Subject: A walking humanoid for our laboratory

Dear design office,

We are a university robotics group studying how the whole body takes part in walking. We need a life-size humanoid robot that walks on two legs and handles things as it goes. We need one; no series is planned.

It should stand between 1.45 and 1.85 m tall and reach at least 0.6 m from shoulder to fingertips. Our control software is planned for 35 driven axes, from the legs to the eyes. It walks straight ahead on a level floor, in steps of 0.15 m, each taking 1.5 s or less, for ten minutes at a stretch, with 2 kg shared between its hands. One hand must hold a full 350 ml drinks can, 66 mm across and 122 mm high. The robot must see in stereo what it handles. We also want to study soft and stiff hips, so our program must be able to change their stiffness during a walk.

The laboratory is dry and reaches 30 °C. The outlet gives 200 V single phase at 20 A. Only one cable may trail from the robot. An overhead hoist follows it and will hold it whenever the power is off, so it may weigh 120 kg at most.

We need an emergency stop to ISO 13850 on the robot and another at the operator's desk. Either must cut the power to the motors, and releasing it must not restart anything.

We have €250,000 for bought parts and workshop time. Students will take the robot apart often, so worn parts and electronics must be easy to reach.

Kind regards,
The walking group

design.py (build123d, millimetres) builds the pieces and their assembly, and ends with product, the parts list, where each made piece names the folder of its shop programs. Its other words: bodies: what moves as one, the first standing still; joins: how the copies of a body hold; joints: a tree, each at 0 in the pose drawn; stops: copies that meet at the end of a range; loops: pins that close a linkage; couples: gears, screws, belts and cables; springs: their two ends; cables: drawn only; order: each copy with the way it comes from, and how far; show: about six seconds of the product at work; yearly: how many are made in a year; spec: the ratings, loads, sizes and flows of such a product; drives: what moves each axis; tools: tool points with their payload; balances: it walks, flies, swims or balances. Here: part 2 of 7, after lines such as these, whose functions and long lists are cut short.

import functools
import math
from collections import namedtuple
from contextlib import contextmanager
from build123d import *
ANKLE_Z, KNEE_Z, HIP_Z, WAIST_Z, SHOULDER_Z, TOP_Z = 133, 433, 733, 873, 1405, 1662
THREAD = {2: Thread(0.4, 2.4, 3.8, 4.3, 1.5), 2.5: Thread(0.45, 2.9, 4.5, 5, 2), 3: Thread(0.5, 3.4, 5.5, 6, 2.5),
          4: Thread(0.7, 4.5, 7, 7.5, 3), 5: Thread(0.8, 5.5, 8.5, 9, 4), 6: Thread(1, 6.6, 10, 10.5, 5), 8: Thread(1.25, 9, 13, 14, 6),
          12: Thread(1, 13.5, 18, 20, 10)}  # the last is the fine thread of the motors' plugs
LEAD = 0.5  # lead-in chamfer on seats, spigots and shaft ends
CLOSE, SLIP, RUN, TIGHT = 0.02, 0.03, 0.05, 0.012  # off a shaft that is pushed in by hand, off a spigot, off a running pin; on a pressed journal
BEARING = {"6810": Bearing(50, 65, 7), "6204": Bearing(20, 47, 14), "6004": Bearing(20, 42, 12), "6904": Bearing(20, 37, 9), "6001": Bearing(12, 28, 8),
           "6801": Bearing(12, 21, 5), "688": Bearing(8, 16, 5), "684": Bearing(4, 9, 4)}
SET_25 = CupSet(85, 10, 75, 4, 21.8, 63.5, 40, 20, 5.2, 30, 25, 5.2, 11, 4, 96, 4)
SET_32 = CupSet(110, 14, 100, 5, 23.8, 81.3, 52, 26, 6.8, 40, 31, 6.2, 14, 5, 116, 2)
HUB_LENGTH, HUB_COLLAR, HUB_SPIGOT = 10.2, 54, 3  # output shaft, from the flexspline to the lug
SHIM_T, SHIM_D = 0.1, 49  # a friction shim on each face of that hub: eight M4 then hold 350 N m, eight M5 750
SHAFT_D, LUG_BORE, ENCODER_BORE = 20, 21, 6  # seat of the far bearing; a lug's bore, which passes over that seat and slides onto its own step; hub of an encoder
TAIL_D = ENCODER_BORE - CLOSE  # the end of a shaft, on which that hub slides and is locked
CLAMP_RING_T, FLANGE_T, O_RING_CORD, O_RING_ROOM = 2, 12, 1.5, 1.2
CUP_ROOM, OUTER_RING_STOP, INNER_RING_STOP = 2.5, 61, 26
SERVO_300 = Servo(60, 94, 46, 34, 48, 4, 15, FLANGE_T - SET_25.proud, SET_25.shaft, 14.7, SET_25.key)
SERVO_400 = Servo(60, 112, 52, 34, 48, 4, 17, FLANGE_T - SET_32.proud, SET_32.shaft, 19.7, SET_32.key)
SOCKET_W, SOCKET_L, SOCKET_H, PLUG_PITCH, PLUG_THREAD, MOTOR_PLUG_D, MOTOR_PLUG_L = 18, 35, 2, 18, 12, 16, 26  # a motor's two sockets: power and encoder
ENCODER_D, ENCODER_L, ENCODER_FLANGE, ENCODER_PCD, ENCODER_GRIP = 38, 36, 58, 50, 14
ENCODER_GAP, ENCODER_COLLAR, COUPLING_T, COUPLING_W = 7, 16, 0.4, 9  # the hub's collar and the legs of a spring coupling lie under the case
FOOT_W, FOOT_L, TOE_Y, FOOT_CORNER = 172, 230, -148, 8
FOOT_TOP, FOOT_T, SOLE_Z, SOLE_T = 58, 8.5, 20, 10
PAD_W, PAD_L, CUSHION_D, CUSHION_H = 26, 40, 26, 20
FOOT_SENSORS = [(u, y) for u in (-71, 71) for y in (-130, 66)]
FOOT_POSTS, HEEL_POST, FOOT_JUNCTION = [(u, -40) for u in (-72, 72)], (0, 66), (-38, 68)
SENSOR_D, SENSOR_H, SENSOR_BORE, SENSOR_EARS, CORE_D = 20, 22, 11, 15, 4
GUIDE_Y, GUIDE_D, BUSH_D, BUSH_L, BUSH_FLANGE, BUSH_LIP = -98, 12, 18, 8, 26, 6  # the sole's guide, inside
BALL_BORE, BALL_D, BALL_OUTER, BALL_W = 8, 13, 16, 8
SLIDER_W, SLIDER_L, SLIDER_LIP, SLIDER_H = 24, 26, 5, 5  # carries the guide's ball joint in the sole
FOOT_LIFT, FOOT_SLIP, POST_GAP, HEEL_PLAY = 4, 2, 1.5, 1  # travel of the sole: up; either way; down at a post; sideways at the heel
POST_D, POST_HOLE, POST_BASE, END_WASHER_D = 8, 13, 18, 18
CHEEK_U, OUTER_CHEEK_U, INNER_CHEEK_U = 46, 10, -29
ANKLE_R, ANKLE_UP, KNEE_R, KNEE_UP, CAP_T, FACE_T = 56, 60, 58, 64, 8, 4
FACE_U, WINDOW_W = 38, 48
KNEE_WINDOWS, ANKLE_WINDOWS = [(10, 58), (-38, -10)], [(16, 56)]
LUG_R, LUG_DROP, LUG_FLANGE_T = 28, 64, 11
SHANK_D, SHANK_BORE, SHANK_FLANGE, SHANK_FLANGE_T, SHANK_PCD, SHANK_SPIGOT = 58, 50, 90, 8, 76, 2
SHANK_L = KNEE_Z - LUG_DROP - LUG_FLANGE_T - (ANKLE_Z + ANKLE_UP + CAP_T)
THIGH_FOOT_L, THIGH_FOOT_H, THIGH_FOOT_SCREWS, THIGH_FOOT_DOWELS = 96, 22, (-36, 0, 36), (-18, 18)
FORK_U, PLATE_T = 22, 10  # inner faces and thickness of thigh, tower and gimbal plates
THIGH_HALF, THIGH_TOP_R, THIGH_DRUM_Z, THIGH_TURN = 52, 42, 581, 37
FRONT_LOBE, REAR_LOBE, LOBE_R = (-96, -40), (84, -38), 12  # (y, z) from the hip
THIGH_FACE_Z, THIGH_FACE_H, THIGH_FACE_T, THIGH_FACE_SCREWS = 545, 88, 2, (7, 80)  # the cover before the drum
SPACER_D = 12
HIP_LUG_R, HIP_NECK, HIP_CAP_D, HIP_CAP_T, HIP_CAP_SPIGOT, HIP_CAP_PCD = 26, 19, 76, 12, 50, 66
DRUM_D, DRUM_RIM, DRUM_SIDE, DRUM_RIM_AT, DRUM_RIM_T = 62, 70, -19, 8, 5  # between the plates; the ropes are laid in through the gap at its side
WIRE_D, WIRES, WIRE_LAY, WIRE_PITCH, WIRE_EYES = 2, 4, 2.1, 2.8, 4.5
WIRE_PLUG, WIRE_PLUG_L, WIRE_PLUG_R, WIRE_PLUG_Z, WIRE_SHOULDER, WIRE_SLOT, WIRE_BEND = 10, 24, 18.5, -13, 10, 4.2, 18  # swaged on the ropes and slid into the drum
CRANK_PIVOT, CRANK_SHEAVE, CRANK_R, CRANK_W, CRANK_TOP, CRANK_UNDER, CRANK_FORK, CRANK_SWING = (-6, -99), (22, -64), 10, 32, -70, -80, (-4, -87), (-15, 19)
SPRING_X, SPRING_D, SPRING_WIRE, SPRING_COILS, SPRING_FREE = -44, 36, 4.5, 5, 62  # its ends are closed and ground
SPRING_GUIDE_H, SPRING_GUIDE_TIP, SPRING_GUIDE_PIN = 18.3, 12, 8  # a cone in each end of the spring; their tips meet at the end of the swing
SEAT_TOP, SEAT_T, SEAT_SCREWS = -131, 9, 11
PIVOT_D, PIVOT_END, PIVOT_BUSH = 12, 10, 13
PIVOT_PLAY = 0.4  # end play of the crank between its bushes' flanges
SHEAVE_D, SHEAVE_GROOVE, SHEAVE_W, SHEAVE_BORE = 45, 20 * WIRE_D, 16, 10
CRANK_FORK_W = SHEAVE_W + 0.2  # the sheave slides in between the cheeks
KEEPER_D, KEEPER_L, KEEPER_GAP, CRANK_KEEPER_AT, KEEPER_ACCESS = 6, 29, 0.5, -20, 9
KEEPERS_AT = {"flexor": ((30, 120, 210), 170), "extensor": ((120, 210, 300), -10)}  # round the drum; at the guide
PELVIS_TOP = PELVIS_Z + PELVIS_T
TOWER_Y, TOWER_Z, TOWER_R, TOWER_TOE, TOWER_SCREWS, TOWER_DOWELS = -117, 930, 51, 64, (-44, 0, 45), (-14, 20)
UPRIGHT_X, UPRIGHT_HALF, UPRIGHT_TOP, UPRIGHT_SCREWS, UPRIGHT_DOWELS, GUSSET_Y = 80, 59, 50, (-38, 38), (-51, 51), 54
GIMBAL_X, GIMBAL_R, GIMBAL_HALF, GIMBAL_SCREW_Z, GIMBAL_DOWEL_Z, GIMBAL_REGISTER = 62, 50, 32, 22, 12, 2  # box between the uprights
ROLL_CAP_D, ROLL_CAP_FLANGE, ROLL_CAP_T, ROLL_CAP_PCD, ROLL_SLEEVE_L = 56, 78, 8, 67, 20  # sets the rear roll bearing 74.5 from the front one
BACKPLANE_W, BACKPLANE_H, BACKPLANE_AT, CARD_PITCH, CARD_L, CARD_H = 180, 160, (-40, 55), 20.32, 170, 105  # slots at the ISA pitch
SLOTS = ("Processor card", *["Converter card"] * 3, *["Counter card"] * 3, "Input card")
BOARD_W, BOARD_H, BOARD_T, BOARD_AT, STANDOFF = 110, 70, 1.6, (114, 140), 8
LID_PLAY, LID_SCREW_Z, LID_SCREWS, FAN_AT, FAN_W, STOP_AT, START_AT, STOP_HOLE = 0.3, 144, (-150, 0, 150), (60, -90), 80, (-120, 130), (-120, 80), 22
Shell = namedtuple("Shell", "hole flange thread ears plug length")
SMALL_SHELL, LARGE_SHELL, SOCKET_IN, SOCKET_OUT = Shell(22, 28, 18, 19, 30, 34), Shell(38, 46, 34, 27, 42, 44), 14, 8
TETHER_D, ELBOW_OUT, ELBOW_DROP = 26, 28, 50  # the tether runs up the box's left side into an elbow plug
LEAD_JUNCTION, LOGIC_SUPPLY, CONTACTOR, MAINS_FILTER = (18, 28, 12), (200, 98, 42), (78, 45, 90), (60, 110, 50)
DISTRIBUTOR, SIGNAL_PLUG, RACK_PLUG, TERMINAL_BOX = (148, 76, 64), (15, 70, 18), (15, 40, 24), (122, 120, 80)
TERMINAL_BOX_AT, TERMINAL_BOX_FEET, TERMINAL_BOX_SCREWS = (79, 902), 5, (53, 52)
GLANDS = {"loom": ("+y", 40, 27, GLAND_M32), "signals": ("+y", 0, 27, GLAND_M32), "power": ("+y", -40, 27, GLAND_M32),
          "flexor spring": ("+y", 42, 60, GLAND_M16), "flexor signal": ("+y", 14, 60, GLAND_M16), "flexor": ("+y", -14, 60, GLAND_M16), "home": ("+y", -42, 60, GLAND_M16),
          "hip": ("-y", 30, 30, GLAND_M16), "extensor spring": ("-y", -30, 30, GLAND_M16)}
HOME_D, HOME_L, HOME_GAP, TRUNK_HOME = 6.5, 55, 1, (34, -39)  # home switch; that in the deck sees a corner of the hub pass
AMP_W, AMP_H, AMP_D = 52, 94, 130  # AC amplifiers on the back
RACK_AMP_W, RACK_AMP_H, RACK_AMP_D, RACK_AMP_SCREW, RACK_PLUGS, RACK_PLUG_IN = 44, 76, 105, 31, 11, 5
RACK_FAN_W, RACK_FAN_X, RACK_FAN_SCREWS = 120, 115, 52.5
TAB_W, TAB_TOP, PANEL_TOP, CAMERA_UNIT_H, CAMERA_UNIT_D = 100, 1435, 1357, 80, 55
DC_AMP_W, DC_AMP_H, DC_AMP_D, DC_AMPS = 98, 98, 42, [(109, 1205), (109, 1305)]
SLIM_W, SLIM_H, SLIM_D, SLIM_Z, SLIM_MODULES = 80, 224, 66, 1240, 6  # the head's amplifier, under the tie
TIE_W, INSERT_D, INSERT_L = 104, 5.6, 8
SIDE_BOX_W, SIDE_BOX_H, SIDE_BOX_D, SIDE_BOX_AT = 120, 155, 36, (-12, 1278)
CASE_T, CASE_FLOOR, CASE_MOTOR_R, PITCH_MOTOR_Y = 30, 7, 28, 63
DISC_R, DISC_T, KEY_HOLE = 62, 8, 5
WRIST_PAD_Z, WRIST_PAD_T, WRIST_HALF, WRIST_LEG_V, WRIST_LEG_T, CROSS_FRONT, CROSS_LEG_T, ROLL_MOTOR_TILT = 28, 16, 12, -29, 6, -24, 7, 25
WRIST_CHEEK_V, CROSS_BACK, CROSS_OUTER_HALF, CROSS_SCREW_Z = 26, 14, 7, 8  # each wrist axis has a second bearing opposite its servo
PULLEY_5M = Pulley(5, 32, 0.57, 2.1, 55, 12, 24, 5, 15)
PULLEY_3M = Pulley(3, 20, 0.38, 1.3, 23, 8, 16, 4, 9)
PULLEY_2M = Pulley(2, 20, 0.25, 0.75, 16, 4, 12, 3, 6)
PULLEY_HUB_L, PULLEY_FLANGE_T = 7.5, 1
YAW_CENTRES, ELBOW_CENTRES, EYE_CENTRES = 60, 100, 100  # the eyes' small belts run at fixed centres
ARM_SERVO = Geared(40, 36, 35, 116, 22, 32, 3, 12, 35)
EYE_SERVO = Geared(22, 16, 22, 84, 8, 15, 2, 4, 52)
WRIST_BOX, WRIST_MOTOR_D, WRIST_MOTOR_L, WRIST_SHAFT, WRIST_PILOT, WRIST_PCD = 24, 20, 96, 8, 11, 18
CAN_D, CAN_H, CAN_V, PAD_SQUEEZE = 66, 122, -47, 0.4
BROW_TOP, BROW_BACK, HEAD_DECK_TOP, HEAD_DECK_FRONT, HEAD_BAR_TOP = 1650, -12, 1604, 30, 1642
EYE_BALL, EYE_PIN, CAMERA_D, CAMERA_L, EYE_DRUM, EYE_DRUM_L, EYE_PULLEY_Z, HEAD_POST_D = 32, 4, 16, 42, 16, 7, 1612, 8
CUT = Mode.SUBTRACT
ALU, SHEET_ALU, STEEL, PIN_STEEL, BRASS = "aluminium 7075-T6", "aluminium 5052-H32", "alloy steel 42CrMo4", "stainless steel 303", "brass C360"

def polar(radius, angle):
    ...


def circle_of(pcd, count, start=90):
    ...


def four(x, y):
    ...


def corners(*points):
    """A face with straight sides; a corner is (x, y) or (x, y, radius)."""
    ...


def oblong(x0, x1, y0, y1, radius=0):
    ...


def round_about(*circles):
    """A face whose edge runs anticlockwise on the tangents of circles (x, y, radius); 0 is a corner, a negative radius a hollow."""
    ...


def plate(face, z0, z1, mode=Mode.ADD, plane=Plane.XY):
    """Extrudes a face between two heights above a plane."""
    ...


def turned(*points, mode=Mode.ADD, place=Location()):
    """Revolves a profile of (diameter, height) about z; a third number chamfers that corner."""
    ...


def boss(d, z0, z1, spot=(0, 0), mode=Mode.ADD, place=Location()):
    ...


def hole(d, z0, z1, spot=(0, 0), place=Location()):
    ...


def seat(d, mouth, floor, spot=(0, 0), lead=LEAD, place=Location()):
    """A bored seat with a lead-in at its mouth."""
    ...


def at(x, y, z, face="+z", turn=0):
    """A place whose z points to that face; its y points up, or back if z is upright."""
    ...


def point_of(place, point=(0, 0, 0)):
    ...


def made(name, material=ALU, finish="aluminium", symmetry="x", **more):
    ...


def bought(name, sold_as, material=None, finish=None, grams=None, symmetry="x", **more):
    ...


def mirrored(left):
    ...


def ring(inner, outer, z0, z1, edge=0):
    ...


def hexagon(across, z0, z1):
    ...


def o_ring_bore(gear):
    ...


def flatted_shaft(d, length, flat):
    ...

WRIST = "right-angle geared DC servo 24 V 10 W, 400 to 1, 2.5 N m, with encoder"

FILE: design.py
bought("Wrist roll shaft", WRIST, "steel", "bright steel", 19)(functools.partial(flatted_shaft, WRIST_SHAFT, CROSS_BACK + BEARING["688"].width - CROSS_FRONT, (12, 32)))

# ---------------------------------------------------------------- sensors
ENCODER = "hollow shaft incremental encoder 5 V, 38 mm, 4096 lines and index, with locking collar and stator coupling"
TRAVEL = "differential transformer travel sensor 5 V, 10 mm, with free core"
EYE_ENCODER = "hollow shaft incremental encoder 5 V, 22 mm, 1000 lines and index, with clamping hub"


@bought("Encoder case", ENCODER, "aluminium", "#d9cfa8 paint", 80)
def make_encoder_case():
    with BuildPart() as case:
        turned((12.1, ENCODER_GAP), (ENCODER_D, ENCODER_GAP, LEAD), (ENCODER_D, ENCODER_L, 2), (0, ENCODER_L), (0, 18.1), (12.1, 18.1))
    return case.part


@bought("Encoder coupling", ENCODER, "stainless spring steel 301", "bright steel", 3)
def make_encoder_coupling():
    """Three spring legs keep the case from turning, and let it follow the shaft's run-out and play."""
    knee, under = ENCODER_D + 2, ENCODER_GAP - COUPLING_T
    with BuildPart() as coupling:
        turned((ENCODER_COLLAR + 4, under), (knee, under), (knee, 0), (ENCODER_FLANGE, 0), (ENCODER_FLANGE, COUPLING_T), (knee + 2 * COUPLING_T, COUPLING_T),
               (knee + 2 * COUPLING_T, ENCODER_GAP), (ENCODER_COLLAR + 4, ENCODER_GAP))
        with BuildSketch():
            Circle(ENCODER_D / 2 - 3)
            with PolarLocations(ENCODER_FLANGE / 2, 3, 90):
                Rectangle(ENCODER_FLANGE, COUPLING_W)
        extrude(amount=ENCODER_GAP, mode=Mode.INTERSECT)
    return coupling.part


@bought("Encoder hub", ENCODER, "steel", "bright steel", 15)
def make_encoder_hub():
    with BuildPart() as hub:
        turned((ENCODER_BORE, 1, 0.3), (ENCODER_COLLAR, 1), (ENCODER_COLLAR, ENCODER_GAP - 1), (12, ENCODER_GAP - 1), (12, 18), (ENCODER_BORE, 18))
    return hub.part


@bought("Eye encoder case", EYE_ENCODER, "PBT-GF30", "black plastic", 14)
def make_eye_encoder_case():
    with BuildPart() as case:
        turned((8.1, 0), (EYE_SERVO.head, 0), (EYE_SERVO.head, TOP_Z - HEAD_BAR_TOP, 1), (0, TOP_Z - HEAD_BAR_TOP), (0, 10.1), (8.1, 10.1))
    return case.part


bought("Eye encoder hub", EYE_ENCODER, "steel", "bright steel", 3)(functools.partial(ring, EYE_SERVO.shaft, 8, 1, 10))


@bought("Home switch", "inductive proximity switch 24 V, smooth barrel 6.5 mm, 2 mm range on all metals", "stainless steel", "bright steel", 10)
def make_home_switch():
    with BuildPart() as switch:
        turned((0, -HOME_L), (HOME_D - SLIP, -HOME_L, LEAD), (HOME_D - SLIP, 0, LEAD), (0, 0))
    return switch.part


@bought("Travel sensor coil", TRAVEL, "stainless steel", "bright steel", 35)
def make_travel_sensor_coil():
    with BuildPart() as coil:
        plate(round_about((0, -SENSOR_EARS, 4), (SENSOR_D / 2 - 4, 0, 4), (0, SENSOR_EARS, 4), (4 - SENSOR_D / 2, 0, 4)), 0, 3)
        turned((0, 0), (SENSOR_D, 0), (SENSOR_D, SENSOR_H, 1), (0, SENSOR_H))
        hole(SENSOR_BORE, 0, SENSOR_H - 2)
    return coil.part


@bought("Travel sensor core", TRAVEL, "stainless steel", "bright steel", 4, threads=[{"male": True, "d": CORE_D, "pitch": 0.7, "from": [0, 0, 0], "to": [0, 0, -6]}])
def make_travel_sensor_core():
    high = FOOT_TOP - SOLE_Z - SOLE_T + SENSOR_H / 2
    with BuildPart() as core:
        turned((0, -6), (CORE_D, -6, LEAD), (CORE_D, 0), (7, 0), (7, 4), (CORE_D, 4), (CORE_D, high), (0, high))
    return core.part


# ---------------------------------------------------------------- bushes, sheaves, pulleys, belts
WIRE_ROW = [k - (WIRES - 1) / 2 for k in range(WIRES)]
SHEAVE, BALL_JOINT = "wire sheave 45 mm, four grooves for 2 mm rope, on a sealed needle bearing, bore 10, 5 kN", "spherical plain bearing GE8, 8 x 16 x 8"
bought("Sheave hub", SHEAVE, "bearing steel", "ground steel", 9)(functools.partial(ring, SHEAVE_BORE, 14, -SHEAVE_W / 2, SHEAVE_W / 2))


@bought("Sheave rim", SHEAVE, "bearing steel", "bright steel", 130)
def make_sheave_rim():
    half = SHEAVE_W / 2 - 1
    with BuildPart() as rim:
        groove = ((SHEAVE_D - 2, -1.3), (SHEAVE_GROOVE, -0.65), (SHEAVE_GROOVE, 0.65), (SHEAVE_D - 2, 1.3))
        turned((14.1, -half), (SHEAVE_D, -half), (SHEAVE_D, 1 - half), *((d, k * WIRE_PITCH + z) for k in WIRE_ROW for d, z in groove), (SHEAVE_D, half - 1), (SHEAVE_D, half), (14.1, half))
    return rim.part


@bought("Ball joint ball", BALL_JOINT, "bearing steel", "ground steel", 4)
def make_ball_joint_ball():
    with BuildPart() as ball:
        Sphere(BALL_D / 2)
        Box(BALL_D, BALL_D, BALL_W, mode=Mode.INTERSECT)
        Hole(BALL_BORE / 2)
    return ball.part


@bought("Ball joint race", BALL_JOINT, "bearing steel", "ground steel", 4)
def make_ball_joint_race():
    with BuildPart() as race:
        Cylinder(BALL_OUTER / 2, SLIDER_H)
        Sphere(BALL_D / 2 + RUN, mode=CUT)
    return race.part


@bought("Wire plug", f"swaged stop sleeve for four {WIRE_D} mm wire ropes, {WIRE_PLUG_L} long, 11 kN", "stainless steel", "bright steel", 13)
def make_wire_plug():
    with BuildPart() as sleeve:
        turned((0, -WIRE_PLUG_L / 2), (WIRE_PLUG, -WIRE_PLUG_L / 2, 1.5), (WIRE_PLUG, WIRE_PLUG_L / 2, 1.5), (0, WIRE_PLUG_L / 2))
    return sleeve.part


def flanged_bush(bore, outer, length, flange, lip):
    with BuildPart() as bush:
        turned((bore, lip), (flange, lip), (flange, 0), (outer, 0), (outer, -length, 0.3), (bore, -length))
    return bush.part


bought("Pivot bush", "flanged bronze bush 10 x 13 x 10", "phosphor bronze", "bronze", 5)(functools.partial(flanged_bush, PIVOT_END, PIVOT_BUSH, PLATE_T - 1, 16, 1))
bought("Guide bush", "flanged bronze bush 12 x 18 x 14", "phosphor bronze", "brass", 28)(functools.partial(flanged_bush, GUIDE_D, BUSH_D, BUSH_L, BUSH_FLANGE, BUSH_LIP))


def pulley_length(p):
    return PULLEY_HUB_L + 2 * PULLEY_FLANGE_T + p.belt + 1


def pulley(p, flanged):
    """The hub stands on z = 0. Each belt runs on a flanged pulley and a plain one; through the plain large one a key reaches the motor's screws."""
    r, low, high = p.teeth * p.pitch / math.tau - p.line, PULLEY_HUB_L + PULLEY_FLANGE_T, pulley_length(p) - PULLEY_FLANGE_T
    low, high = (low, high) if flanged else (PULLEY_HUB_L, pulley_length(p))
    with BuildPart() as wheel:
        with BuildSketch(Plane.XY.offset(low)):
            Circle(r)
            with PolarLocations(r, p.teeth):
                Rectangle(2 * p.groove, 0.58 * p.pitch, mode=CUT)
            if p is PULLEY_5M and not flanged:
                with Locations(*circle_of(ARM_SERVO.pcd, 4, 45)):
                    Circle(KEY_HOLE / 2, mode=CUT)
        extrude(amount=high - low)
        boss(p.hub, 0, PULLEY_HUB_L)
        if flanged:
            boss(p.flange, PULLEY_HUB_L, low)
            boss(p.flange, high, high + PULLEY_FLANGE_T)
        hole(p.bore, 0, pulley_length(p))
    return wheel.part


def belt(p, centres):
    """Round two equal pulleys on the y axis; the teeth that lie in the pulleys are left out."""
    r, mid = p.teeth * p.pitch / math.tau - p.line, PULLEY_HUB_L + PULLEY_FLANGE_T + (p.belt + 1) / 2
    with BuildPart() as band:
        with BuildSketch(Plane.XY.offset(mid - p.belt / 2)):
            SlotCenterPoint((0, centres / 2), (0, 0), 2 * r + 0.7 * p.pitch)
            SlotCenterPoint((0, centres / 2), (0, 0), 2 * r, mode=CUT)
            with Locations((0, centres / 2)), GridLocations(2 * r - 0.8 * p.groove, p.pitch, 2, int((centres - 1.3 * r) / p.pitch)):
                Rectangle(p.groove, p.pitch / 2)
        extrude(amount=p.belt)
    return band.part


for p, weights in ((PULLEY_5M, (95, 86)), (PULLEY_3M, (10, 9)), (PULLEY_2M, (4, 3))):
    for title, flanged, grams in zip(("Pulley", "Plain pulley"), (True, False), weights):
        bought(f"{title} {p.pitch}M", f"timing pulley {p.pitch} mm pitch, {p.teeth} teeth, {p.belt} mm belt, bore {p.bore}, {'two' if flanged else 'no'} flanges", "aluminium", "aluminium",
               grams)(functools.partial(pulley, p, flanged))
for title, p, centres in (("Shoulder belt", PULLEY_3M, PITCH_MOTOR_Y), ("Yaw belt", PULLEY_5M, YAW_CENTRES), ("Elbow belt", PULLEY_5M, ELBOW_CENTRES), ("Eye belt", PULLEY_2M, EYE_CENTRES)):
    length = 2 * centres + p.teeth * p.pitch
    bought(title, f"timing belt round-tooth {p.pitch} mm, high torque, {p.belt} wide, endless, {length:g} long", "rubber", "black rubber", round(length * p.pitch * p.belt / 1400, 1),
           flexible=True)(functools.partial(belt, p, centres))


# ---------------------------------------------------------------- electrical units, outsides only; each stands on z = 0
def finned_case(w, h, d, fins):
    """An amplifier or supply with cooling grooves along y in its top."""
    with BuildPart() as case:
        plate(oblong(-w / 2, w / 2, -h / 2, h / 2, 2), 0, d)
        with Locations((0, 0, d)), GridLocations(0.6 * w / fins, 0, fins, 1):
            Box(0.25 * w / fins, 0.7 * h, 4, mode=CUT)
    return case.part


def junction_screws(w, length, _):
    return [(way * w / 4, 5 - length / 2) for way in (-1, 1)]


def plain_case(w, h, d):
    with BuildPart() as case:
        plate(oblong(-w / 2, w / 2, -h / 2, h / 2, 3), 0, d)
        chamfer(case.edges().group_by(Axis.Z)[-1], 1.5)
    return case.part


AC_RATING = "200 V, 2.8 A, 8.5 A peak, analogue inputs for speed and current limit, dynamic brake"
bought("Rack power plug", "keyed plug with side-entry hood, 7 poles, 250 V 12 A", "PA6 V0", "black plastic", 18)(functools.partial(plain_case, *RACK_PLUG))
bought("Rack signal plug", "D-sub plug with side-entry hood, 26 poles, 50 V 3 A", "PA6 V0", "grey plastic", 18)(functools.partial(plain_case, *RACK_PLUG))
bought("Motor supply", "enclosed power supply 200 V to 24 V, 300 W, with fuse", "aluminium", "#e4e2dc paint", 750)(functools.partial(plain_case, SIDE_BOX_W, SIDE_BOX_H, SIDE_BOX_D))
bought("Camera unit", "control unit for two camera heads, 12 V 6 W", "aluminium", "black paint", 380)(functools.partial(finned_case, TAB_W, CAMERA_UNIT_H, CAMERA_UNIT_D, 6))
bought("Logic supply", "enclosed power supply 200 V to 5 V, 12 V and 24 V, 150 W, with fuse", "aluminium", "aluminium", 800)(functools.partial(finned_case, *LOGIC_SUPPLY, 12))
bought("Contactor", "contactor, 3 poles, 25 A, with a mirror contact and a closing auxiliary, coil 24 V 4 W", "PA6-GF30 V0", "grey plastic", 480)(functools.partial(plain_case, *CONTACTOR))
bought("Mains filter", "mains filter with circuit breaker and 30 mA residual current trip, 250 V 20 A", "steel", "zinc steel", 620)(functools.partial(plain_case, *MAINS_FILTER))
bought("Amplifier signal plug", "D-sub plug, 37 poles, 50 V 3 A, with hood", "PA6 V0", "black plastic", 30)(functools.partial(plain_case, *SIGNAL_PLUG))
bought("Lead junction", "moulded lead junction with terminal block, keyed plugs and cable clamps, 24 V 3 A", "PA6-GF30 V0", "black plastic", 8)(functools.partial(plain_case, *LEAD_JUNCTION))
STRIP_W, STRIP_L, STRIP_H, STRIP_IN = 12, 56, 14, 6
SIGNAL_PLUG_AT = at(DC_AMP_W / 2 - STRIP_IN, 0, DC_AMP_D / 3, "+x", 90)  # commands and encoders go in at the amplifier's outer side


@bought("AC amplifier", f"AC servo amplifier {AC_RATING}", "aluminium", "black paint", 800)
def make_ac_amplifier():
    """Its case is in three tiers, with a seam between each two."""
    with BuildPart() as case:
        add(finned_case(AMP_W, AMP_H, AMP_D, 4))
        for tier in (1, 2):
            with BuildSketch(Plane.XY.offset(tier * AMP_D // 3)):
                Rectangle(AMP_W, AMP_H)
                RectangleRounded(AMP_W - 2, AMP_H - 2, 1, mode=CUT)
            extrude(amount=1, both=True, mode=CUT)
    return case.part


@bought("Rack amplifier", f"compact AC servo amplifier {AC_RATING}", "aluminium", "black paint", 490)
def make_rack_amplifier():
    """Its fins stand upright, and its two sockets face the rack's door."""
    w, length, _ = RACK_PLUG
    with BuildPart() as case:
        plate(oblong(-RACK_AMP_W / 2, RACK_AMP_W / 2, -RACK_AMP_H / 2, RACK_AMP_H / 2, 2), 0, RACK_AMP_D)
        with Locations(*[(0, 0, z) for z in range(20, RACK_AMP_D - 15, 10)]), GridLocations(RACK_AMP_W, 0, 2, 1):
            Box(8, RACK_AMP_H, 6, mode=CUT)
        for x in (-RACK_PLUGS, RACK_PLUGS):
            plate(oblong(x - w / 2, x + w / 2, -length / 2, length / 2, 3), RACK_AMP_D - RACK_PLUG_IN, RACK_AMP_D, CUT)
    return case.part


@bought("Terminal box", "terminal box 122 x 120 with nine cable glands, plug-in terminal blocks for 24 cores of 250 V 12 A and, behind a wall, 96 signals", "PC V0", "black plastic", 650)
def make_terminal_box():
    """It stands on four feet, clear of the screw heads on the computer box, and is screwed on through a well in each corner."""
    w, length, h = TERMINAL_BOX
    with BuildPart() as case:
        plate(oblong(-w / 2, w / 2, -length / 2, length / 2, 5), TERMINAL_BOX_FEET, h)
        chamfer(case.edges().group_by(Axis.Z)[-1], 1.5)
        with BuildSketch(Plane.XY.offset(h - 8)):  # the lid's seam
            Rectangle(w, length)
            RectangleRounded(w - 2, length - 2, 4, mode=CUT)
        extrude(amount=1, mode=CUT)
        for spot in four(*TERMINAL_BOX_SCREWS):
            boss(14, 0, TERMINAL_BOX_FEET, spot)
            hole(9, TERMINAL_BOX_FEET + 2, h, spot)
        for title, (*_, (d, long)) in GLANDS.items():
            turned((0, -long), (d, -long), (d, 5 - long), (d - 5, 5 - long), (d - 5, 9 - long), (d, 9 - long), (d, 0, d / 8), (0, 0), place=gland_at(title))
    return case.part


def gland_at(title):
    wall, x, z, gland = GLANDS[title]
    return at(x, int(wall[0] + "1") * (TERMINAL_BOX[1] / 2 + gland.length), z, wall)


@bought("Distribution box", "distribution box 250 V 25 A, plug-in terminal blocks with ten ways fused at 6 A, signal compartment, keyed plugs and cable clamps", "PA6-GF30 V0", "black plastic", 520)
def make_distribution_box():
    """The rack's leads come in through its floor, each kind to the terminal blocks of its own compartment; both lie open under the lid."""
    w, length, h = DISTRIBUTOR
    with BuildPart() as case:
        plate(oblong(-w / 2, w / 2, -length / 2, length / 2 - DISTRIBUTOR_LID), 0, h)
        for way in (-1, 1):
            plate(oblong(*sorted((2 * way, (w / 2 - 9) * way)), 4 - length / 2, length / 2), 11, DISTRIBUTOR_ROOM, CUT)
            hole(RACK_HOLE, 0, DISTRIBUTOR_ROOM, (way * RACK_INLET, 0))
    return case.part


@bought("Distribution lid", "screw-on cover 148 x 64 of a distribution box", "PA6-GF30 V0", "black plastic", 35)
def make_distribution_lid():
    return plain_case(DISTRIBUTOR[0], DISTRIBUTOR[2], DISTRIBUTOR_LID)


@bought("Head amplifier", "DC servo amplifier, 6 channels, 24 V, 1 A, 3 A peak, with current limit input", "aluminium", "black paint", 950)
def make_head_amplifier():
    """Six stacked modules, with a seam between each two."""
    with BuildPart() as case:
        add(plain_case(SLIM_W, SLIM_H, SLIM_D))
        with Locations((0, 0, SLIM_D)), GridLocations(0, SLIM_H / SLIM_MODULES, 1, SLIM_MODULES - 1):
            Box(SLIM_W, 2, 2, mode=CUT)
    return case.part


@bought("DC amplifier", "DC servo amplifier, 4 channels, 24 V, 2 A, 6 A peak, with current limit input and a relay that shorts the motors' windings without power", "aluminium", "black paint", 450, symmetry="y")
def make_dc_amplifier():
    with BuildPart() as case:
        add(finned_case(DC_AMP_W, DC_AMP_H, DC_AMP_D, 7))
        plate(oblong(DC_AMP_W / 2 - 3 - STRIP_W, DC_AMP_W / 2 - 3, -STRIP_L / 2, STRIP_L / 2), DC_AMP_D - STRIP_IN, DC_AMP_D, CUT)
        plate(oblong(-SIGNAL_PLUG[0] / 2, SIGNAL_PLUG[0] / 2, -SIGNAL_PLUG[1] / 2, SIGNAL_PLUG[1] / 2, 3), 0, STRIP_IN, CUT, Plane(SIGNAL_PLUG_AT))
    return case.part


@bought("Terminal plug", "keyed terminal plug, 10 poles, 250 V 12 A", "PA6 V0", "#f2efe2 plastic", 12)
def make_terminal_plug():
    with BuildPart() as plug:
        plate(oblong(-STRIP_W / 2, STRIP_W / 2, -STRIP_L / 2, STRIP_L / 2), 0, STRIP_H)
        with Locations((0, 0, STRIP_H)), GridLocations(0, 5, 1, 10):
            Box(5, 3, 4, mode=CUT)
    return plug.part


def screw_plug(thread, d, length):
    """Coupling nut and cable gland."""
    with BuildPart() as plug:
        turned((0, -6), (thread, -6, LEAD), (thread, 0), (d, 0), (d, length / 2), (d - 2, length / 2), (d - 2, length, LEAD), (0, length))
    return plug.part


def thread(male, d, z0, z1):
    return [{"male": male, "d": d, "pitch": 1, "from": [0, 0, z0], "to": [0, 0, z1]}]


def panel_socket(shell):
    with BuildPart() as socket:
        plate(round_about((0, -shell.ears, 4), (shell.flange / 2 - 6, 0, 6), (0, shell.ears, 4), (6 - shell.flange / 2, 0, 6)), 0, 3)
        boss(shell.hole - 0.4, -SOCKET_IN, SOCKET_OUT)
        hole(shell.thread, 0, SOCKET_OUT)
    return socket.part


MOTOR_SHELL = Shell(None, None, PLUG_THREAD, None, MOTOR_PLUG_D, MOTOR_PLUG_L)
for title, poles, colour, grams, shell in (("Motor", "M12 power, 3 poles and earth, 630 V 12 A", "#d9a273 plastic", 16, MOTOR_SHELL), ("Encoder", "M12 signal, 8 poles, 30 V 2 A", "#d9a273 plastic", 14, MOTOR_SHELL),
                                           ("Loom", "2 poles and earth, 250 V 25 A", "grey steel", 60, SMALL_SHELL), ("Signal", "100 poles, 50 V 3 A", "grey steel", 110, LARGE_SHELL)):
    bought(f"{title} plug", f"keyed circular plug, {poles}, screw lock, with cable gland", "PA6-GF30 V0", colour, grams,
           threads=thread(True, shell.thread, 0, -6))(functools.partial(screw_plug, shell.thread, shell.plug, shell.length))
TETHER_POLES = "hybrid: 2 poles and earth, 250 V 32 A; 4 poles for two stop loops, 24 V; 4 screened poles for Ethernet"
for title, poles, grams, shell in (("Loom", "2 poles and earth, 250 V 25 A", 35, SMALL_SHELL), ("Signal", "100 poles, 50 V 3 A", 70, LARGE_SHELL), ("Tether", TETHER_POLES, 80, LARGE_SHELL)):
    bought(f"{title} socket", f"keyed circular panel socket, {poles}", "PA6-GF30 V0", "grey steel", grams, threads=thread(False, shell.thread, SOCKET_OUT, 0))(functools.partial(panel_socket, shell))


@bought("Tether plug", f"keyed circular elbow plug, {TETHER_POLES}; screw lock, with cable gland", "PA6-GF30 V0", "black plastic", 150, threads=thread(True, LARGE_SHELL.thread, 0, -6))
def make_tether_plug():
    with BuildPart() as plug:
        add(screw_plug(LARGE_SHELL.thread, LARGE_SHELL.plug, ELBOW_OUT + 20))
        turned((0, 0), (TETHER_D + 8, 0), (TETHER_D + 8, ELBOW_DROP, 1), (0, ELBOW_DROP), place=at(0, 0, ELBOW_OUT, "-y"))
    return plug.part


CARD_FOOT, CARD_SLOT = 18, 7


@bought("Backplane", f"passive ISA backplane, {len(SLOTS)} slots, on feet", "FR4", "green plastic", 380)
def make_backplane():
    with BuildPart() as backplane:
        plate(oblong(-BACKPLANE_W / 2, BACKPLANE_W / 2, -BACKPLANE_H / 2, BACKPLANE_H / 2), 10, 12)
        with GridLocations(BACKPLANE_W - 14, BACKPLANE_H - 14, 2, 2):
            Cylinder(4.5, 12, align=(Align.CENTER, Align.CENTER, Align.MIN))
        with Locations((0, 0, (12 + CARD_FOOT + CARD_SLOT) / 2)), GridLocations(CARD_PITCH, 0, len(SLOTS), 1):
            Box(9, 140, CARD_FOOT + CARD_SLOT - 12)
        with Locations((0, 0, CARD_FOOT + CARD_SLOT)), GridLocations(CARD_PITCH, 0, len(SLOTS), 1):
            Box(BOARD_T, 132, 2 * CARD_SLOT, mode=CUT)
    return backplane.part


def card(chips, chip):
    """An ISA card on its edge, with its chips and its header."""
    with BuildPart() as board:
        plate(oblong(-BOARD_T / 2, BOARD_T / 2, -66, 66), 0, CARD_SLOT + 1)
        plate(oblong(-BOARD_T / 2, BOARD_T / 2, -CARD_L / 2, CARD_L / 2), CARD_SLOT + 1, CARD_H)
        with Locations((BOARD_T / 2 + chip[0] / 2, 0, CARD_H / 2)), GridLocations(0, 140 / chips, 1, chips):
            Box(*chip)
        plate(oblong(BOARD_T / 2, 9, -34, 34), CARD_H - 10, CARD_H)
    return board.part


CARDS = {"Processor card": ("single-board PC with video input and Ethernet, ISA, 5 V 20 W", 420, 1, (14, 55, 55)), "Converter card": ("ISA card, 16 D/A channels, 12 bits, 5 V 4 W", 180, 4, (4, 16, 44)),
         "Counter card": ("ISA card, 24 counters, 24 bits, with index and home inputs, 5 V 4 W", 180, 3, (3, 28, 28)), "Input card": ("ISA card, 16 A/D channels, 12 bits, 8 digital inputs and outputs, 5 V 3 W", 170, 2, (4, 18, 50))}
for title, (sold_as, grams, chips, chip) in CARDS.items():
    bought(title, sold_as, "FR4", "green plastic", grams)(functools.partial(card, chips, chip))


def axial_fan(w):
    with BuildPart() as fan:
        plate(oblong(-w / 2, w / 2, -w / 2, w / 2, 4), 0, FAN_T)
        hole(w - 4, 0, FAN_T)
        boss(0.4 * w, 2, FAN_T)
        with Locations((0, 0, FAN_T - 1.5)), PolarLocations(0, 2, 0, 180):
            Box(w - 2, 4, 3)
        with PolarLocations(0.325 * w, 7), Locations(Location((0, 0, 11), (35, 0, 0))):
            Box(0.27 * w, 18, 1.2)
    return fan.part


FAN_T = 25
bought("Fan", "fan 80 x 25, 12 V 2 W", "PBT-GF30", "black plastic", 80)(functools.partial(axial_fan, FAN_W))
bought("Rack fan", "axial fan 120 x 120 x 25, 12 V 4 W, 135 m3/h", "PBT-GF30", "black plastic", 160)(functools.partial(axial_fan, RACK_FAN_W))
STOP = "emergency stop button 22 mm, two opening contacts, 24 V 3 A"


@bought("Stop button", STOP, "PA6-GF30 V0", "red plastic", 60, threads=[{"male": True, "d": STOP_HOLE, "pitch": 1, "from": [0, 0, 0], "to": [0, 0, -12]}])
def make_stop_button():
    with BuildPart() as button:
        turned((0, -26), (STOP_HOLE - 3, -26), (STOP_HOLE - 3, -12), (STOP_HOLE, -12), (STOP_HOLE, 0), (29, 0), (29, 8), (20, 8), (20, 14), (40, 14), (40, 24, 4), (0, 24))
    return button.part


@bought("Start button", "push button 22 mm, one closing contact, 24 V 3 A", "PA6-GF30 V0", "green plastic", 30, threads=thread(True, STOP_HOLE, 0, -12))
def make_start_button():
    with BuildPart() as button:
        turned((0, -26), (STOP_HOLE - 3, -26), (STOP_HOLE - 3, -12), (STOP_HOLE, -12), (STOP_HOLE, 0), (29, 0), (29, 8, 1), (23, 8), (23, 7), (0, 7))
    return button.part


bought("Stop button nut", "lock nut M22 x 1 for a panel button", "PA6-GF30 V0", "black plastic", 3,
       threads=[{"male": False, "d": STOP_HOLE, "pitch": 1, "from": [0, 0, 0], "to": [0, 0, 6]}])(functools.partial(ring, STOP_HOLE, 29, 0, 6, LEAD))

@bought("Standoff", "hexagon standoff M3 x 8, tapped through", "brass", "brass", 1, threads=[{"male": False, "d": 3, "pitch": THREAD[3].pitch, "from": [0, 0, 0], "to": [0, 0, STANDOFF]}])
def make_standoff():
    with BuildPart() as standoff:
        hexagon(5.5, 0, STANDOFF)
        Hole(1.5)
    return standoff.part


bought("Insert", "knurled heat-set insert M4 x 8", "brass", "brass", 0.8,
       threads=[{"male": False, "d": 4, "pitch": THREAD[4].pitch, "from": [0, 0, 0], "to": [0, 0, INSERT_L]}])(functools.partial(ring, 4, INSERT_D, 0, INSERT_L))


LUG_T, LUG_L, LUG_AXIS = 1, 21.8, 2.8


@bought("Earth lug", "insulated earth lug for an M4 screw, 4 to 6 mm2", "copper, tinned", "yellow plastic", 1.7)
def make_earth_lug():
    """The wire leaves along y."""
    with BuildPart() as lug:
        boss(9.5, 0, LUG_T)
        plate(oblong(-2.4, 2.4, 0, 10), 0, LUG_T)
        boss(6.7, 8.3, LUG_L, place=at(0, 0, LUG_AXIS, "+y"))
        hole(4.3, 0, LUG_T)
    return lug.part


@bought("Eye bolt", "eye bolt DIN 580 M8", "steel", "zinc steel", 55, threads=[{"male": True, "d": 8, "pitch": 1.25, "from": [0, 0, 0], "to": [0, 0, -13]}])
def make_eye_bolt():
    with BuildPart() as bolt:
        turned((0, -13), (8, -13, 1), (8, 0), (20, 0), (16, 6), (0, 6))
        with Locations(Location((0, 0, 18.5), (0, 90, 0))):
            Torus(14, 4)
    return bolt.part


@bought("Camera", "CCD camera head 16 mm with lens, 12 V 1 W", "aluminium", "black paint", 18)
def make_camera():
    with BuildPart() as camera:
        turned((0, -22), (CAMERA_D - RUN, -22, 1), (CAMERA_D - RUN, CAMERA_L - 22, 1), (10, CAMERA_L - 22), (9, CAMERA_L - 24), (0, CAMERA_L - 24))
    return camera.part


@bought("Can", "drinks can 350 ml, 66 x 122", "aluminium", "#c8281e paint", 370, prop=True)
def make_can():
    half = CAN_H / 2
    with BuildPart() as can:
        turned((0, 6 - half), (44, 4 - half), (50, -half), (CAN_D, 8 - half), (CAN_D, half - 14), (54, half - 3), (54, half), (51, half), (51, half - 4), (0, half - 4))
    return can.part


# ================================================================ pieces of the large drives
def motor_flange(gear, m):
    """z = 0 lies on the circular spline; the skirt centres on it, and the step squeezes the O-ring."""
    skirt, room = gear.sunk + 0.5 - gear.width, o_ring_bore(gear) + 2 * O_RING_CORD + 0.2
    with BuildPart() as flange:
        turned((gear.od, skirt, LEAD), (gear.flange, skirt), (gear.flange, FLANGE_T, 1), (m.pilot, FLANGE_T, LEAD), (m.pilot, O_RING_ROOM), (room, O_RING_ROOM), (room, 0), (gear.od, 0))
    return flange.part


@made("Motor flange 25")
def make_motor_flange_25():
    return motor_flange(SET_25, SERVO_300)


@made("Motor flange 32")
def make_motor_flange_32():
    return motor_flange(SET_32, SERVO_400)


@made("Clamp ring 25", STEEL, "blackened steel")
def make_clamp_ring_25():
    return ring(SET_25.bore, SET_25.boss, 0, CLAMP_RING_T)


@made("Clamp ring 32", STEEL, "blackened steel")
def make_clamp_ring_32():
    return ring(SET_32.bore, SET_32.boss, 0, CLAMP_RING_T)


@made("End washer", "stainless steel 304", "bright steel")
def make_end_washer():
    return ring(THREAD[4].hole, END_WASHER_D, 0, 2)


def output_shaft(gear, journal, far=0, tail=0):
    """z = 0 carries the flexspline. The hub is pressed into a 6810, the lug slides onto the journal, and the far bearing is pressed onto the step beyond it."""
    main, end, under = BEARING["6810"], -HUB_LENGTH - journal - far, SHIM_T - HUB_LENGTH
    foot = [(0, end - tail), (TAIL_D, end - tail, LEAD), (TAIL_D, end)] if tail else [(0, end)]
    step = [(SHAFT_D + TIGHT, end, LEAD), (SHAFT_D + TIGHT, end + far + 1), (LUG_BORE - SLIP, end + far + 1 + LEAD)] if far else [(LUG_BORE - SLIP, end, LEAD)]
    with BuildPart() as shaft:
        turned(*foot, *step, (LUG_BORE - SLIP, under), (main.bore + TIGHT, under, LEAD), (main.bore + TIGHT, main.width - HUB_LENGTH), (HUB_COLLAR, main.width - HUB_LENGTH),
               (HUB_COLLAR, -SHIM_T), (gear.bore - SLIP, -SHIM_T), (gear.bore - SLIP, HUB_SPIGOT, LEAD), (0, HUB_SPIGOT))
    return shaft.part


LEG_JOURNAL = OUTER_CHEEK_U - INNER_CHEEK_U
LEG_TAIL = CHEEK_U + INNER_CHEEK_U - BEARING["6004"].width + ENCODER_GRIP


@made("Ankle shaft", STEEL, "blackened steel")
def make_ankle_shaft():
    return output_shaft(SET_25, LEG_JOURNAL, BEARING["6004"].width, LEG_TAIL)


@made("Knee shaft", STEEL, "blackened steel")
def make_knee_shaft():
    return output_shaft(SET_32, LEG_JOURNAL, BEARING["6004"].width, LEG_TAIL)


@made("Drum shaft", STEEL, "blackened steel")
def make_drum_shaft():
    return output_shaft(SET_25, 2 * FORK_U, BEARING["6904"].width)


@made("Roll shaft", STEEL, "blackened steel")
def make_roll_shaft():
    return output_shaft(SET_25, 2 * FORK_U, ROLL_SLEEVE_L + BEARING["6204"].width)


@made("Waist shaft", STEEL, "blackened steel")
def make_waist_shaft():
    return output_shaft(SET_25, UPRIGHT_X - GIMBAL_X)


@made("Gear case")
def make_gear_case():
    """z = 0 is the circular spline's seat. The spigot centres in the plate's bearing bore and stops the outer ring."""
    gear, main = SET_25, BEARING["6810"]
    stop, face, room = main.width - gear.cup - HUB_LENGTH, PLATE_T - gear.cup - HUB_LENGTH, gear.pitch + CUP_ROOM
    with BuildPart() as case:
        turned((OUTER_RING_STOP, stop), (main.outer - SLIP, stop, LEAD), (main.outer - SLIP, face), (gear.flange, face), (gear.flange, gear.sunk), (gear.od, gear.sunk, LEAD),
               (gear.od, 0), (room, 0), (room, face + 3), (OUTER_RING_STOP + 2, face + 1.5), (OUTER_RING_STOP, face + 1.5))
    return case.part


# ================================================================ foot
def foot_outline():
    return oblong(-FOOT_W / 2, FOOT_W / 2, TOE_Y, TOE_Y + FOOT_L, FOOT_CORNER)


@made("Foot plate", symmetry="x")
def make_foot_plate():
    with BuildPart() as foot:
        plate(foot_outline(), -FOOT_T, 0)
        seat(BUSH_D, 0, -FOOT_T, (0, GUIDE_Y))
        for spot in FOOT_SENSORS:
            hole(SENSOR_BORE, -FOOT_T, 0, spot)
        for spot in FOOT_POSTS:
            hole(POST_HOLE, -FOOT_T, 0, spot)
        with BuildSketch(), Locations(HEEL_POST):
            SlotOverall(POST_HOLE + FOOT_SLIP, POST_D + 2 * HEEL_PLAY, 90)
        extrude(amount=-FOOT_T, mode=CUT)
    return foot.part


@made("Sole plate")
def make_sole_plate():
    """The slider and the ball joint's race lie under the lips of a slot that runs fore and aft."""
    half, wide = SLIDER_L / 2 + FOOT_SLIP, SLIDER_W / 2 + RUN
    with BuildPart() as sole:
        plate(foot_outline(), 0, SOLE_T)
        plate(oblong(-wide, wide, GUIDE_Y - half, GUIDE_Y + half, 4), 0, SLIDER_H + 2 * RUN, CUT)
        plate(oblong(SLIDER_LIP - wide, wide - SLIDER_LIP, GUIDE_Y - half, GUIDE_Y + half, 4), 0, SOLE_T, CUT)
        plate(oblong(-52, 52, -58, 36, 10), 0, SOLE_T, CUT)
    return sole.part


@made("Slider", BRASS, "brass")
def make_slider():
    with BuildPart() as slider:
        plate(oblong(-SLIDER_W / 2, SLIDER_W / 2, -SLIDER_L / 2, SLIDER_L / 2, 4.5), -SLIDER_H / 2, SLIDER_H / 2)
        seat(BALL_OUTER, SLIDER_H / 2, -SLIDER_H / 2, lead=0.3)
    return slider.part


@made("Slider cover")
def make_slider_cover():
    with BuildPart() as cover:
        plate(oblong(-26, 26, -22, 22, 5), -4, 0)
        plate(oblong(SLIDER_LIP - SLIDER_W / 2, SLIDER_W / 2 - SLIDER_LIP, -11, 11, 6), -4, 0, CUT)
    return cover.part


BALL_Z = SOLE_Z + SLIDER_H / 2 + RUN
GUIDE_TOP = FOOT_TOP + BUSH_LIP


@made("Guide pin", PIN_STEEL, "bright steel")
def make_guide_pin():
    """z = 0 is the middle of the ball, which a screw clamps on the shoulder. The collar meets the foot plate when the sole is pressed up."""
    collar, top = FOOT_TOP - FOOT_T - FOOT_LIFT - BALL_Z, GUIDE_TOP - BALL_Z
    with BuildPart() as pin:
        turned((0, 0.2 - BALL_W / 2), (BALL_BORE - SLIP, 0.2 - BALL_W / 2, 0.3), (BALL_BORE - SLIP, BALL_W / 2), (10, BALL_W / 2), (10, collar - 4), (BUSH_D + 4, collar - 4), (BUSH_D + 4, collar),
               (GUIDE_D - RUN, collar), (GUIDE_D - RUN, top, LEAD), (0, top))
    return pin.part


@made("Foot post", PIN_STEEL, "bright steel")
def make_foot_post():
    """Its shoulder meets the foot plate before a cushion is crushed or a core bottoms. A washer on each side post ends the sole's rock, the heel post its twist."""
    shoulder, top = (z - SOLE_Z - SOLE_T for z in (FOOT_TOP - FOOT_T - FOOT_LIFT, FOOT_TOP + POST_GAP))
    with BuildPart() as post:
        turned((0, 0), (POST_BASE, 0, LEAD), (POST_BASE, shoulder, LEAD), (POST_D, shoulder), (POST_D, top, LEAD), (0, top))
    return post.part


@made("Sole pad", "rubber NR", "black rubber")
def make_sole_pad():
    with BuildPart() as pad:
        plate(oblong(-PAD_W / 2, PAD_W / 2, -PAD_L / 2, PAD_L / 2, FOOT_CORNER), 0, SOLE_Z)
    return pad.part


@made("Cushion", "rubber NR", "#c9b24a rubber")
def make_cushion():
    with BuildPart() as cushion:
        boss(CUSHION_D, 0, CUSHION_H)
    return cushion.part


# ================================================================ ankle and knee; side plates are drawn with x back, y up and z outward
def leg_lug():
    with BuildPart() as lug:
        plate(round_about((-LUG_R, -LUG_DROP, 0), (LUG_R, -LUG_DROP, 0), (0, 0, LUG_R)), INNER_CHEEK_U + 1, OUTER_CHEEK_U - 1)
        boss(HUB_COLLAR, OUTER_CHEEK_U - 1, OUTER_CHEEK_U)
        boss(INNER_RING_STOP, INNER_CHEEK_U, INNER_CHEEK_U + 1)
        seat(LUG_BORE, OUTER_CHEEK_U, INNER_CHEEK_U)
    return lug.part


@made("Ankle lug")
def make_ankle_lug():
    return leg_lug()


@made("Knee lug")
def make_knee_lug():
    return leg_lug()


@made("Lug flange", symmetry="y")
def make_lug_flange():
    with BuildPart() as flange:
        turned((0, -LUG_FLANGE_T), (SHANK_FLANGE, -LUG_FLANGE_T, LEAD), (SHANK_FLANGE, 0, 1), (0, 0))
    return flange.part


def ankle_outline():
    return round_about((0, 0, ANKLE_R), (ANKLE_R, ANKLE_UP, 0), (-ANKLE_R, ANKLE_UP, 0))


def knee_outline():
    return round_about((0, 0, KNEE_R), (KNEE_R, KNEE_UP, 0), (-KNEE_R, KNEE_UP, 0), (-KNEE_R, -KNEE_R, 0))


def outer_cheek(outline, gear):
    """Houses the strain wave gear and, from the inside, the 6810."""
    main = BEARING["6810"]
    with BuildPart() as cheek:
        plate(outline, OUTER_CHEEK_U, CHEEK_U)
        seat(gear.od, CHEEK_U, CHEEK_U - gear.sunk)
        hole(round(gear.pitch + CUP_ROOM), OUTER_CHEEK_U + main.width + 2, CHEEK_U)
        hole(OUTER_RING_STOP, OUTER_CHEEK_U, CHEEK_U)
        seat(main.outer, OUTER_CHEEK_U, OUTER_CHEEK_U + main.width)
    return cheek.part


def inner_cheek(outline):
    far = BEARING["6004"]
    with BuildPart() as cheek:
        plate(outline, -CHEEK_U, INNER_CHEEK_U)
        seat(far.outer, INNER_CHEEK_U, INNER_CHEEK_U - far.width)
        hole(far.outer - 6, -CHEEK_U, INNER_CHEEK_U)
    return cheek.part


@made("Ankle outer cheek")
def make_ankle_outer_cheek():
    return outer_cheek(ankle_outline(), SET_25)


@made("Ankle inner cheek")
def make_ankle_inner_cheek():
    return inner_cheek(ankle_outline())


@made("Left knee outer cheek", symmetry=None)
def make_left_knee_outer_cheek():
    return outer_cheek(knee_outline(), SET_32)


@made("Right knee outer cheek")
def make_right_knee_outer_cheek():
    return mirrored(make_left_knee_outer_cheek())


@made("Left knee inner cheek", symmetry=None)
def make_left_knee_inner_cheek():
    return inner_cheek(knee_outline())


@made("Right knee inner cheek")
def make_right_knee_inner_cheek():
    return mirrored(make_left_knee_inner_cheek())


@made("Ankle cap")
def make_ankle_cap():
    with BuildPart() as cap:
        plate(oblong(-CHEEK_U, CHEEK_U, -ANKLE_R, ANKLE_R), 0, CAP_T)
        seat(SHANK_D - 2, CAP_T, 0)
    return cap.part


@made("Knee cap")
def make_knee_cap():
    """The thigh plates stand on it, either side of its hollow block."""
    with BuildPart() as cap:
        plate(oblong(-CHEEK_U, CHEEK_U, -KNEE_R, KNEE_R), 0, CAP_T)
        plate(oblong(-FORK_U, FORK_U, -THIGH_FOOT_L / 2, THIGH_FOOT_L / 2, 3), CAP_T, CAP_T + THIGH_FOOT_H)
        for y0, y1 in ((-29, -7), (7, 29)):
            plate(oblong(-16, 16, y0, y1, 7), 0, CAP_T + THIGH_FOOT_H, CUT)
    return cap.part


def face_plate(low, high, windows):
    with BuildPart() as face:
        plate(oblong(-CHEEK_U, CHEEK_U, low, high, 3), 0, FACE_T)
        for z0, z1 in windows:
            plate(oblong(-WINDOW_W / 2, WINDOW_W / 2, z0, z1, 5), 0, FACE_T, CUT)
    return face.part


@made("Ankle face", finish="#6f8fa0 anodised aluminium")
def make_ankle_face():
    return face_plate(0, ANKLE_UP + CAP_T, ANKLE_WINDOWS)


@made("Knee face", finish="#6f8fa0 anodised aluminium")
def make_knee_face():
    return face_plate(-KNEE_R, KNEE_UP + CAP_T, KNEE_WINDOWS)


def spool(length, d, bore, flange, thick, spigot=0):
    """A tube with a flange at each end, and a spigot under the lower one."""
    foot = [(bore, -SHANK_SPIGOT), (spigot - SLIP, -SHANK_SPIGOT, LEAD), (spigot - SLIP, 0)] if spigot else [(bore, 0)]
    with BuildPart() as tube:
        turned(*foot, (flange, 0, LEAD), (flange, thick), (d, thick), (d, length - thick), (flange, length - thick), (flange, length, LEAD), (bore, length, LEAD))
    return tube.part


@made("Shank tube")
def make_shank_tube():
    return spool(SHANK_L, SHANK_D, SHANK_BORE, SHANK_FLANGE, SHANK_FLANGE_T, SHANK_D - 2)


# ================================================================ thigh, hip and nonlinear springs
THIGH_DRUM = (0, THIGH_DRUM_Z - HIP_Z)
THIGH_SPRING = Pos(*THIGH_DRUM) * Rot(0, 0, -THIGH_TURN) * Rot(180, 0, 0)  # the tower's layout, upside down and leaning back
THIGH_PIVOT, THIGH_SHEAVE = (tuple(point_of(THIGH_SPRING, (*spot, 0)))[:2] for spot in (CRANK_PIVOT, CRANK_SHEAVE))
GUIDE_KEEPER_R = (SHEAVE_D + KEEPER_D) / 2 + KEEPER_GAP
THIGH_KEEPER = tuple(Vector(*REAR_LOBE) + polar(GUIDE_KEEPER_R, KEEPERS_AT["extensor"][1]))[:2]
CRANK_KEEPER = tuple(Vector(*CRANK_SHEAVE) + polar(GUIDE_KEEPER_R, CRANK_KEEPER_AT))[:2]
# With the ropes slack: the spacer that the crank's toe meets, and where its keeper's screw then stands
CRANK_SLACK = Pos(*CRANK_PIVOT) * Rot(0, 0, CRANK_SWING[0]) * Pos(-CRANK_PIVOT[0], -CRANK_PIVOT[1])
CRANK_STOP, SLACK_KEEPER = (point_of(CRANK_SLACK, (*spot, 0)) for spot in ((SPRING_X - 6, CRANK_TOP + SPACER_D / 2), CRANK_KEEPER))


def drum_plate(outline, drum, pivot, outer, hip=False):
    """The outer plate takes the 6810 and the gear case, the inner one a 6904."""
    face, back = (FORK_U, FORK_U + PLATE_T) if outer else (-FORK_U, -FORK_U - PLATE_T)
    far = BEARING["6904"]
    with BuildPart() as side:
        plate(outline, min(face, back), max(face, back))
        if outer:
            seat(BEARING["6810"].outer, back, face, drum)
        else:
            seat(far.outer, face, face - far.width, drum)
            hole(far.outer - 4, back, face, drum)
        seat(PIVOT_BUSH, face, back, pivot, 0.3)
        if hip:
            seat(HIP_CAP_SPIGOT, back, face)
        else:  # a notch for the screw of the crank's keeper; on the thigh it swings clear of the plate
            x, y, _ = SLACK_KEEPER
            plate(oblong(x - KEEPER_ACCESS / 2, x + KEEPER_ACCESS, y - KEEPER_ACCESS / 2, y + KEEPER_ACCESS / 2, 4), min(face, back), max(face, back), CUT)
    return side.part


def thigh_outline():
    low = KNEE_Z + KNEE_UP + CAP_T - HIP_Z
    return round_about((-THIGH_FOOT_L / 2, low, 0), (THIGH_FOOT_L / 2, low, 0), (THIGH_HALF - 8, low + 36, 8), (THIGH_HALF + 14, -172, -14), (*THIGH_SHEAVE, SHEAVE_D / 2 + 6),
                       (*THIGH_KEEPER, KEEPER_D + 3), (0, 0, THIGH_TOP_R), (*FRONT_LOBE, LOBE_R), (-THIGH_HALF - 14, -84, -14), (8 - THIGH_HALF, low + 36, 8))


def tower_outline():
    low = PELVIS_TOP - TOWER_Z
    return round_about((-TOWER_TOE, low, 0), (TOWER_R, low, 0), (0, 0, TOWER_R), (-TOWER_R - 12, -60, -12), (12 - TOWER_TOE, -90, 12))


@made("Thigh face", finish="anodised aluminium")
def make_thigh_face():
    """Ties the two plates in front of the drum; its window reaches up to the drum's axis."""
    with BuildPart() as face:
        plate(oblong(-FORK_U - PLATE_T, FORK_U + PLATE_T, 0, THIGH_FACE_H, 2), 0, THIGH_FACE_T)
        plate(oblong(-FORK_U, FORK_U, -FORK_U, THIGH_DRUM_Z - THIGH_FACE_Z, 4), 0, THIGH_FACE_T, CUT)
    return face.part


@made("Left outer thigh plate", symmetry=None)
def make_left_outer_thigh_plate():
    return drum_plate(thigh_outline(), THIGH_DRUM, THIGH_PIVOT, True, True)


@made("Right outer thigh plate")
def make_right_outer_thigh_plate():
    return mirrored(make_left_outer_thigh_plate())


@made("Left inner thigh plate", symmetry=None)
def make_left_inner_thigh_plate():
    return drum_plate(thigh_outline(), THIGH_DRUM, THIGH_PIVOT, False, True)


@made("Right inner thigh plate")
def make_right_inner_thigh_plate():
    return mirrored(make_left_inner_thigh_plate())


@made("Left outer tower plate", symmetry=None)
def make_left_outer_tower_plate():
    return drum_plate(tower_outline(), (0, 0), CRANK_PIVOT, True)


@made("Right outer tower plate")
def make_right_outer_tower_plate():
    return mirrored(make_left_outer_tower_plate())


@made("Left inner tower plate", symmetry=None)
def make_left_inner_tower_plate():
    return drum_plate(tower_outline(), (0, 0), CRANK_PIVOT, False)


@made("Right inner tower plate")
def make_right_inner_tower_plate():
    return mirrored(make_left_inner_tower_plate())


def rope_drum(way):
    """The sleeve on the ropes' ends slides in from the barrel and bears on a shoulder; the ropes leave it over a round, toward way along x, and wind toward the rim."""
    floor, out, half = WIRE_PLUG_Z + WIRE_PLUG / 2, DRUM_RIM / 2 + 1, WIRE_PLUG / 2 + RUN
    low, high = WIRE_PLUG_R - WIRE_SLOT / 2, WIRE_PLUG_R + WIRE_SLOT / 2
    bend, rim = WIRE_SHOULDER + 2 + WIRE_BEND * 0.6, DRUM_RIM_AT + DRUM_RIM_T
    with BuildPart() as drum:
        turned((LUG_BORE, -FORK_U), (INNER_RING_STOP - 2, -FORK_U), (INNER_RING_STOP - 2, DRUM_SIDE), (DRUM_D, DRUM_SIDE, LEAD), (DRUM_D, DRUM_RIM_AT), (DRUM_RIM, DRUM_RIM_AT),
               (DRUM_RIM, rim, LEAD), (HUB_COLLAR, rim), (HUB_COLLAR, FORK_U), (LUG_BORE, FORK_U, LEAD))
        plate(oblong(*sorted((-way * out, way * (WIRE_SHOULDER + RUN))), WIRE_PLUG_R - half, WIRE_PLUG_R + half, WIRE_SLOT / 2), -FORK_U, floor, CUT)
        plate(corners((0, high), (0, low), (way * bend, low, WIRE_BEND), (way * out, -WIRE_PLUG), (way * out, high)), -FORK_U, floor, CUT)
    return drum.part


@made("Drum")
def make_drum():
    return rope_drum(1)


@made("Reverse drum")
def make_reverse_drum():
    return rope_drum(-1)


@made("Keeper", PIN_STEEL, "bright steel")
def make_keeper():
    with BuildPart() as keeper:
        turned((0, 0), (KEEPER_D, 0), (KEEPER_D, KEEPER_L, LEAD), (0, KEEPER_L))
    return keeper.part


@made("Crank keeper", PIN_STEEL, "bright steel")
def make_crank_keeper():
    return ring(THREAD[3].hole, KEEPER_D, -SHEAVE_W / 2, SHEAVE_W / 2)


@made("Bell crank", symmetry="z")
def make_bell_crank():
    toe, half, (fork, floor) = SPRING_X - SPRING_D / 2, CRANK_W / 2, CRANK_FORK
    with BuildPart() as crank:
        plate(round_about((toe, CRANK_UNDER, 0), (CRANK_PIVOT[0] - 18, CRANK_UNDER - 7, -7), (*CRANK_PIVOT, CRANK_R), (CRANK_SHEAVE[0] + 10, floor, -8), (*CRANK_KEEPER, CRANK_R / 2),
                          (*CRANK_SHEAVE, CRANK_R), (CRANK_SHEAVE[0] - 20, CRANK_TOP + 8, -8), (toe, CRANK_TOP, 0)), -half, half)
        plate(oblong(fork, 70, -CRANK_FORK_W / 2, CRANK_FORK_W / 2, 5), 0, -floor, CUT, Plane.XZ)
        hole(PIVOT_D, -half, half, CRANK_PIVOT)
        hole(SHEAVE_BORE, -half, half, CRANK_SHEAVE)
        hole(SPRING_GUIDE_PIN, CRANK_UNDER, CRANK_TOP, place=at(SPRING_X, 0, 0, "+y"))
    return crank.part


@made("Crank pivot", STEEL, "blackened steel")
def make_crank_pivot():
    shoulder, end = FORK_U - 1 - PIVOT_PLAY / 2, FORK_U + PLATE_T - 1
    with BuildPart() as pivot:
        turned((0, -end), (PIVOT_END - RUN, -end, LEAD), (PIVOT_END - RUN, -shoulder), (PIVOT_D - SLIP, -shoulder), (PIVOT_D - SLIP, shoulder), (PIVOT_END - RUN, shoulder),
               (PIVOT_END - RUN, end, LEAD), (TAIL_D, end), (TAIL_D, end + 1 + ENCODER_GRIP, LEAD), (0, end + 1 + ENCODER_GRIP))
    return pivot.part


def dowel(d, length):
    with BuildPart() as pin:
        turned((0, 0), (d, 0, d / 16), (d, length, d / 16), (0, length))
    return pin.part


@made("Spring seat", symmetry="y")
def make_spring_seat():
    with BuildPart() as block:
        plate(oblong(-SPRING_D / 2, SPRING_D / 2, -FORK_U, FORK_U), -SEAT_T, 0)
        hole(SPRING_GUIDE_PIN, -SEAT_T, 0)
    return block.part


@made("Spring guide")
def make_spring_guide():
    base, pin = SPRING_D - 2 * SPRING_WIRE - 0.5, SPRING_GUIDE_PIN + 0.03
    with BuildPart() as guide:
        turned((0, 1 - SEAT_T), (pin, 1 - SEAT_T, LEAD), (pin, 0), (base, 0), (base, SPRING_WIRE), (SPRING_GUIDE_TIP, SPRING_GUIDE_H), (0, SPRING_GUIDE_H))
    return guide.part
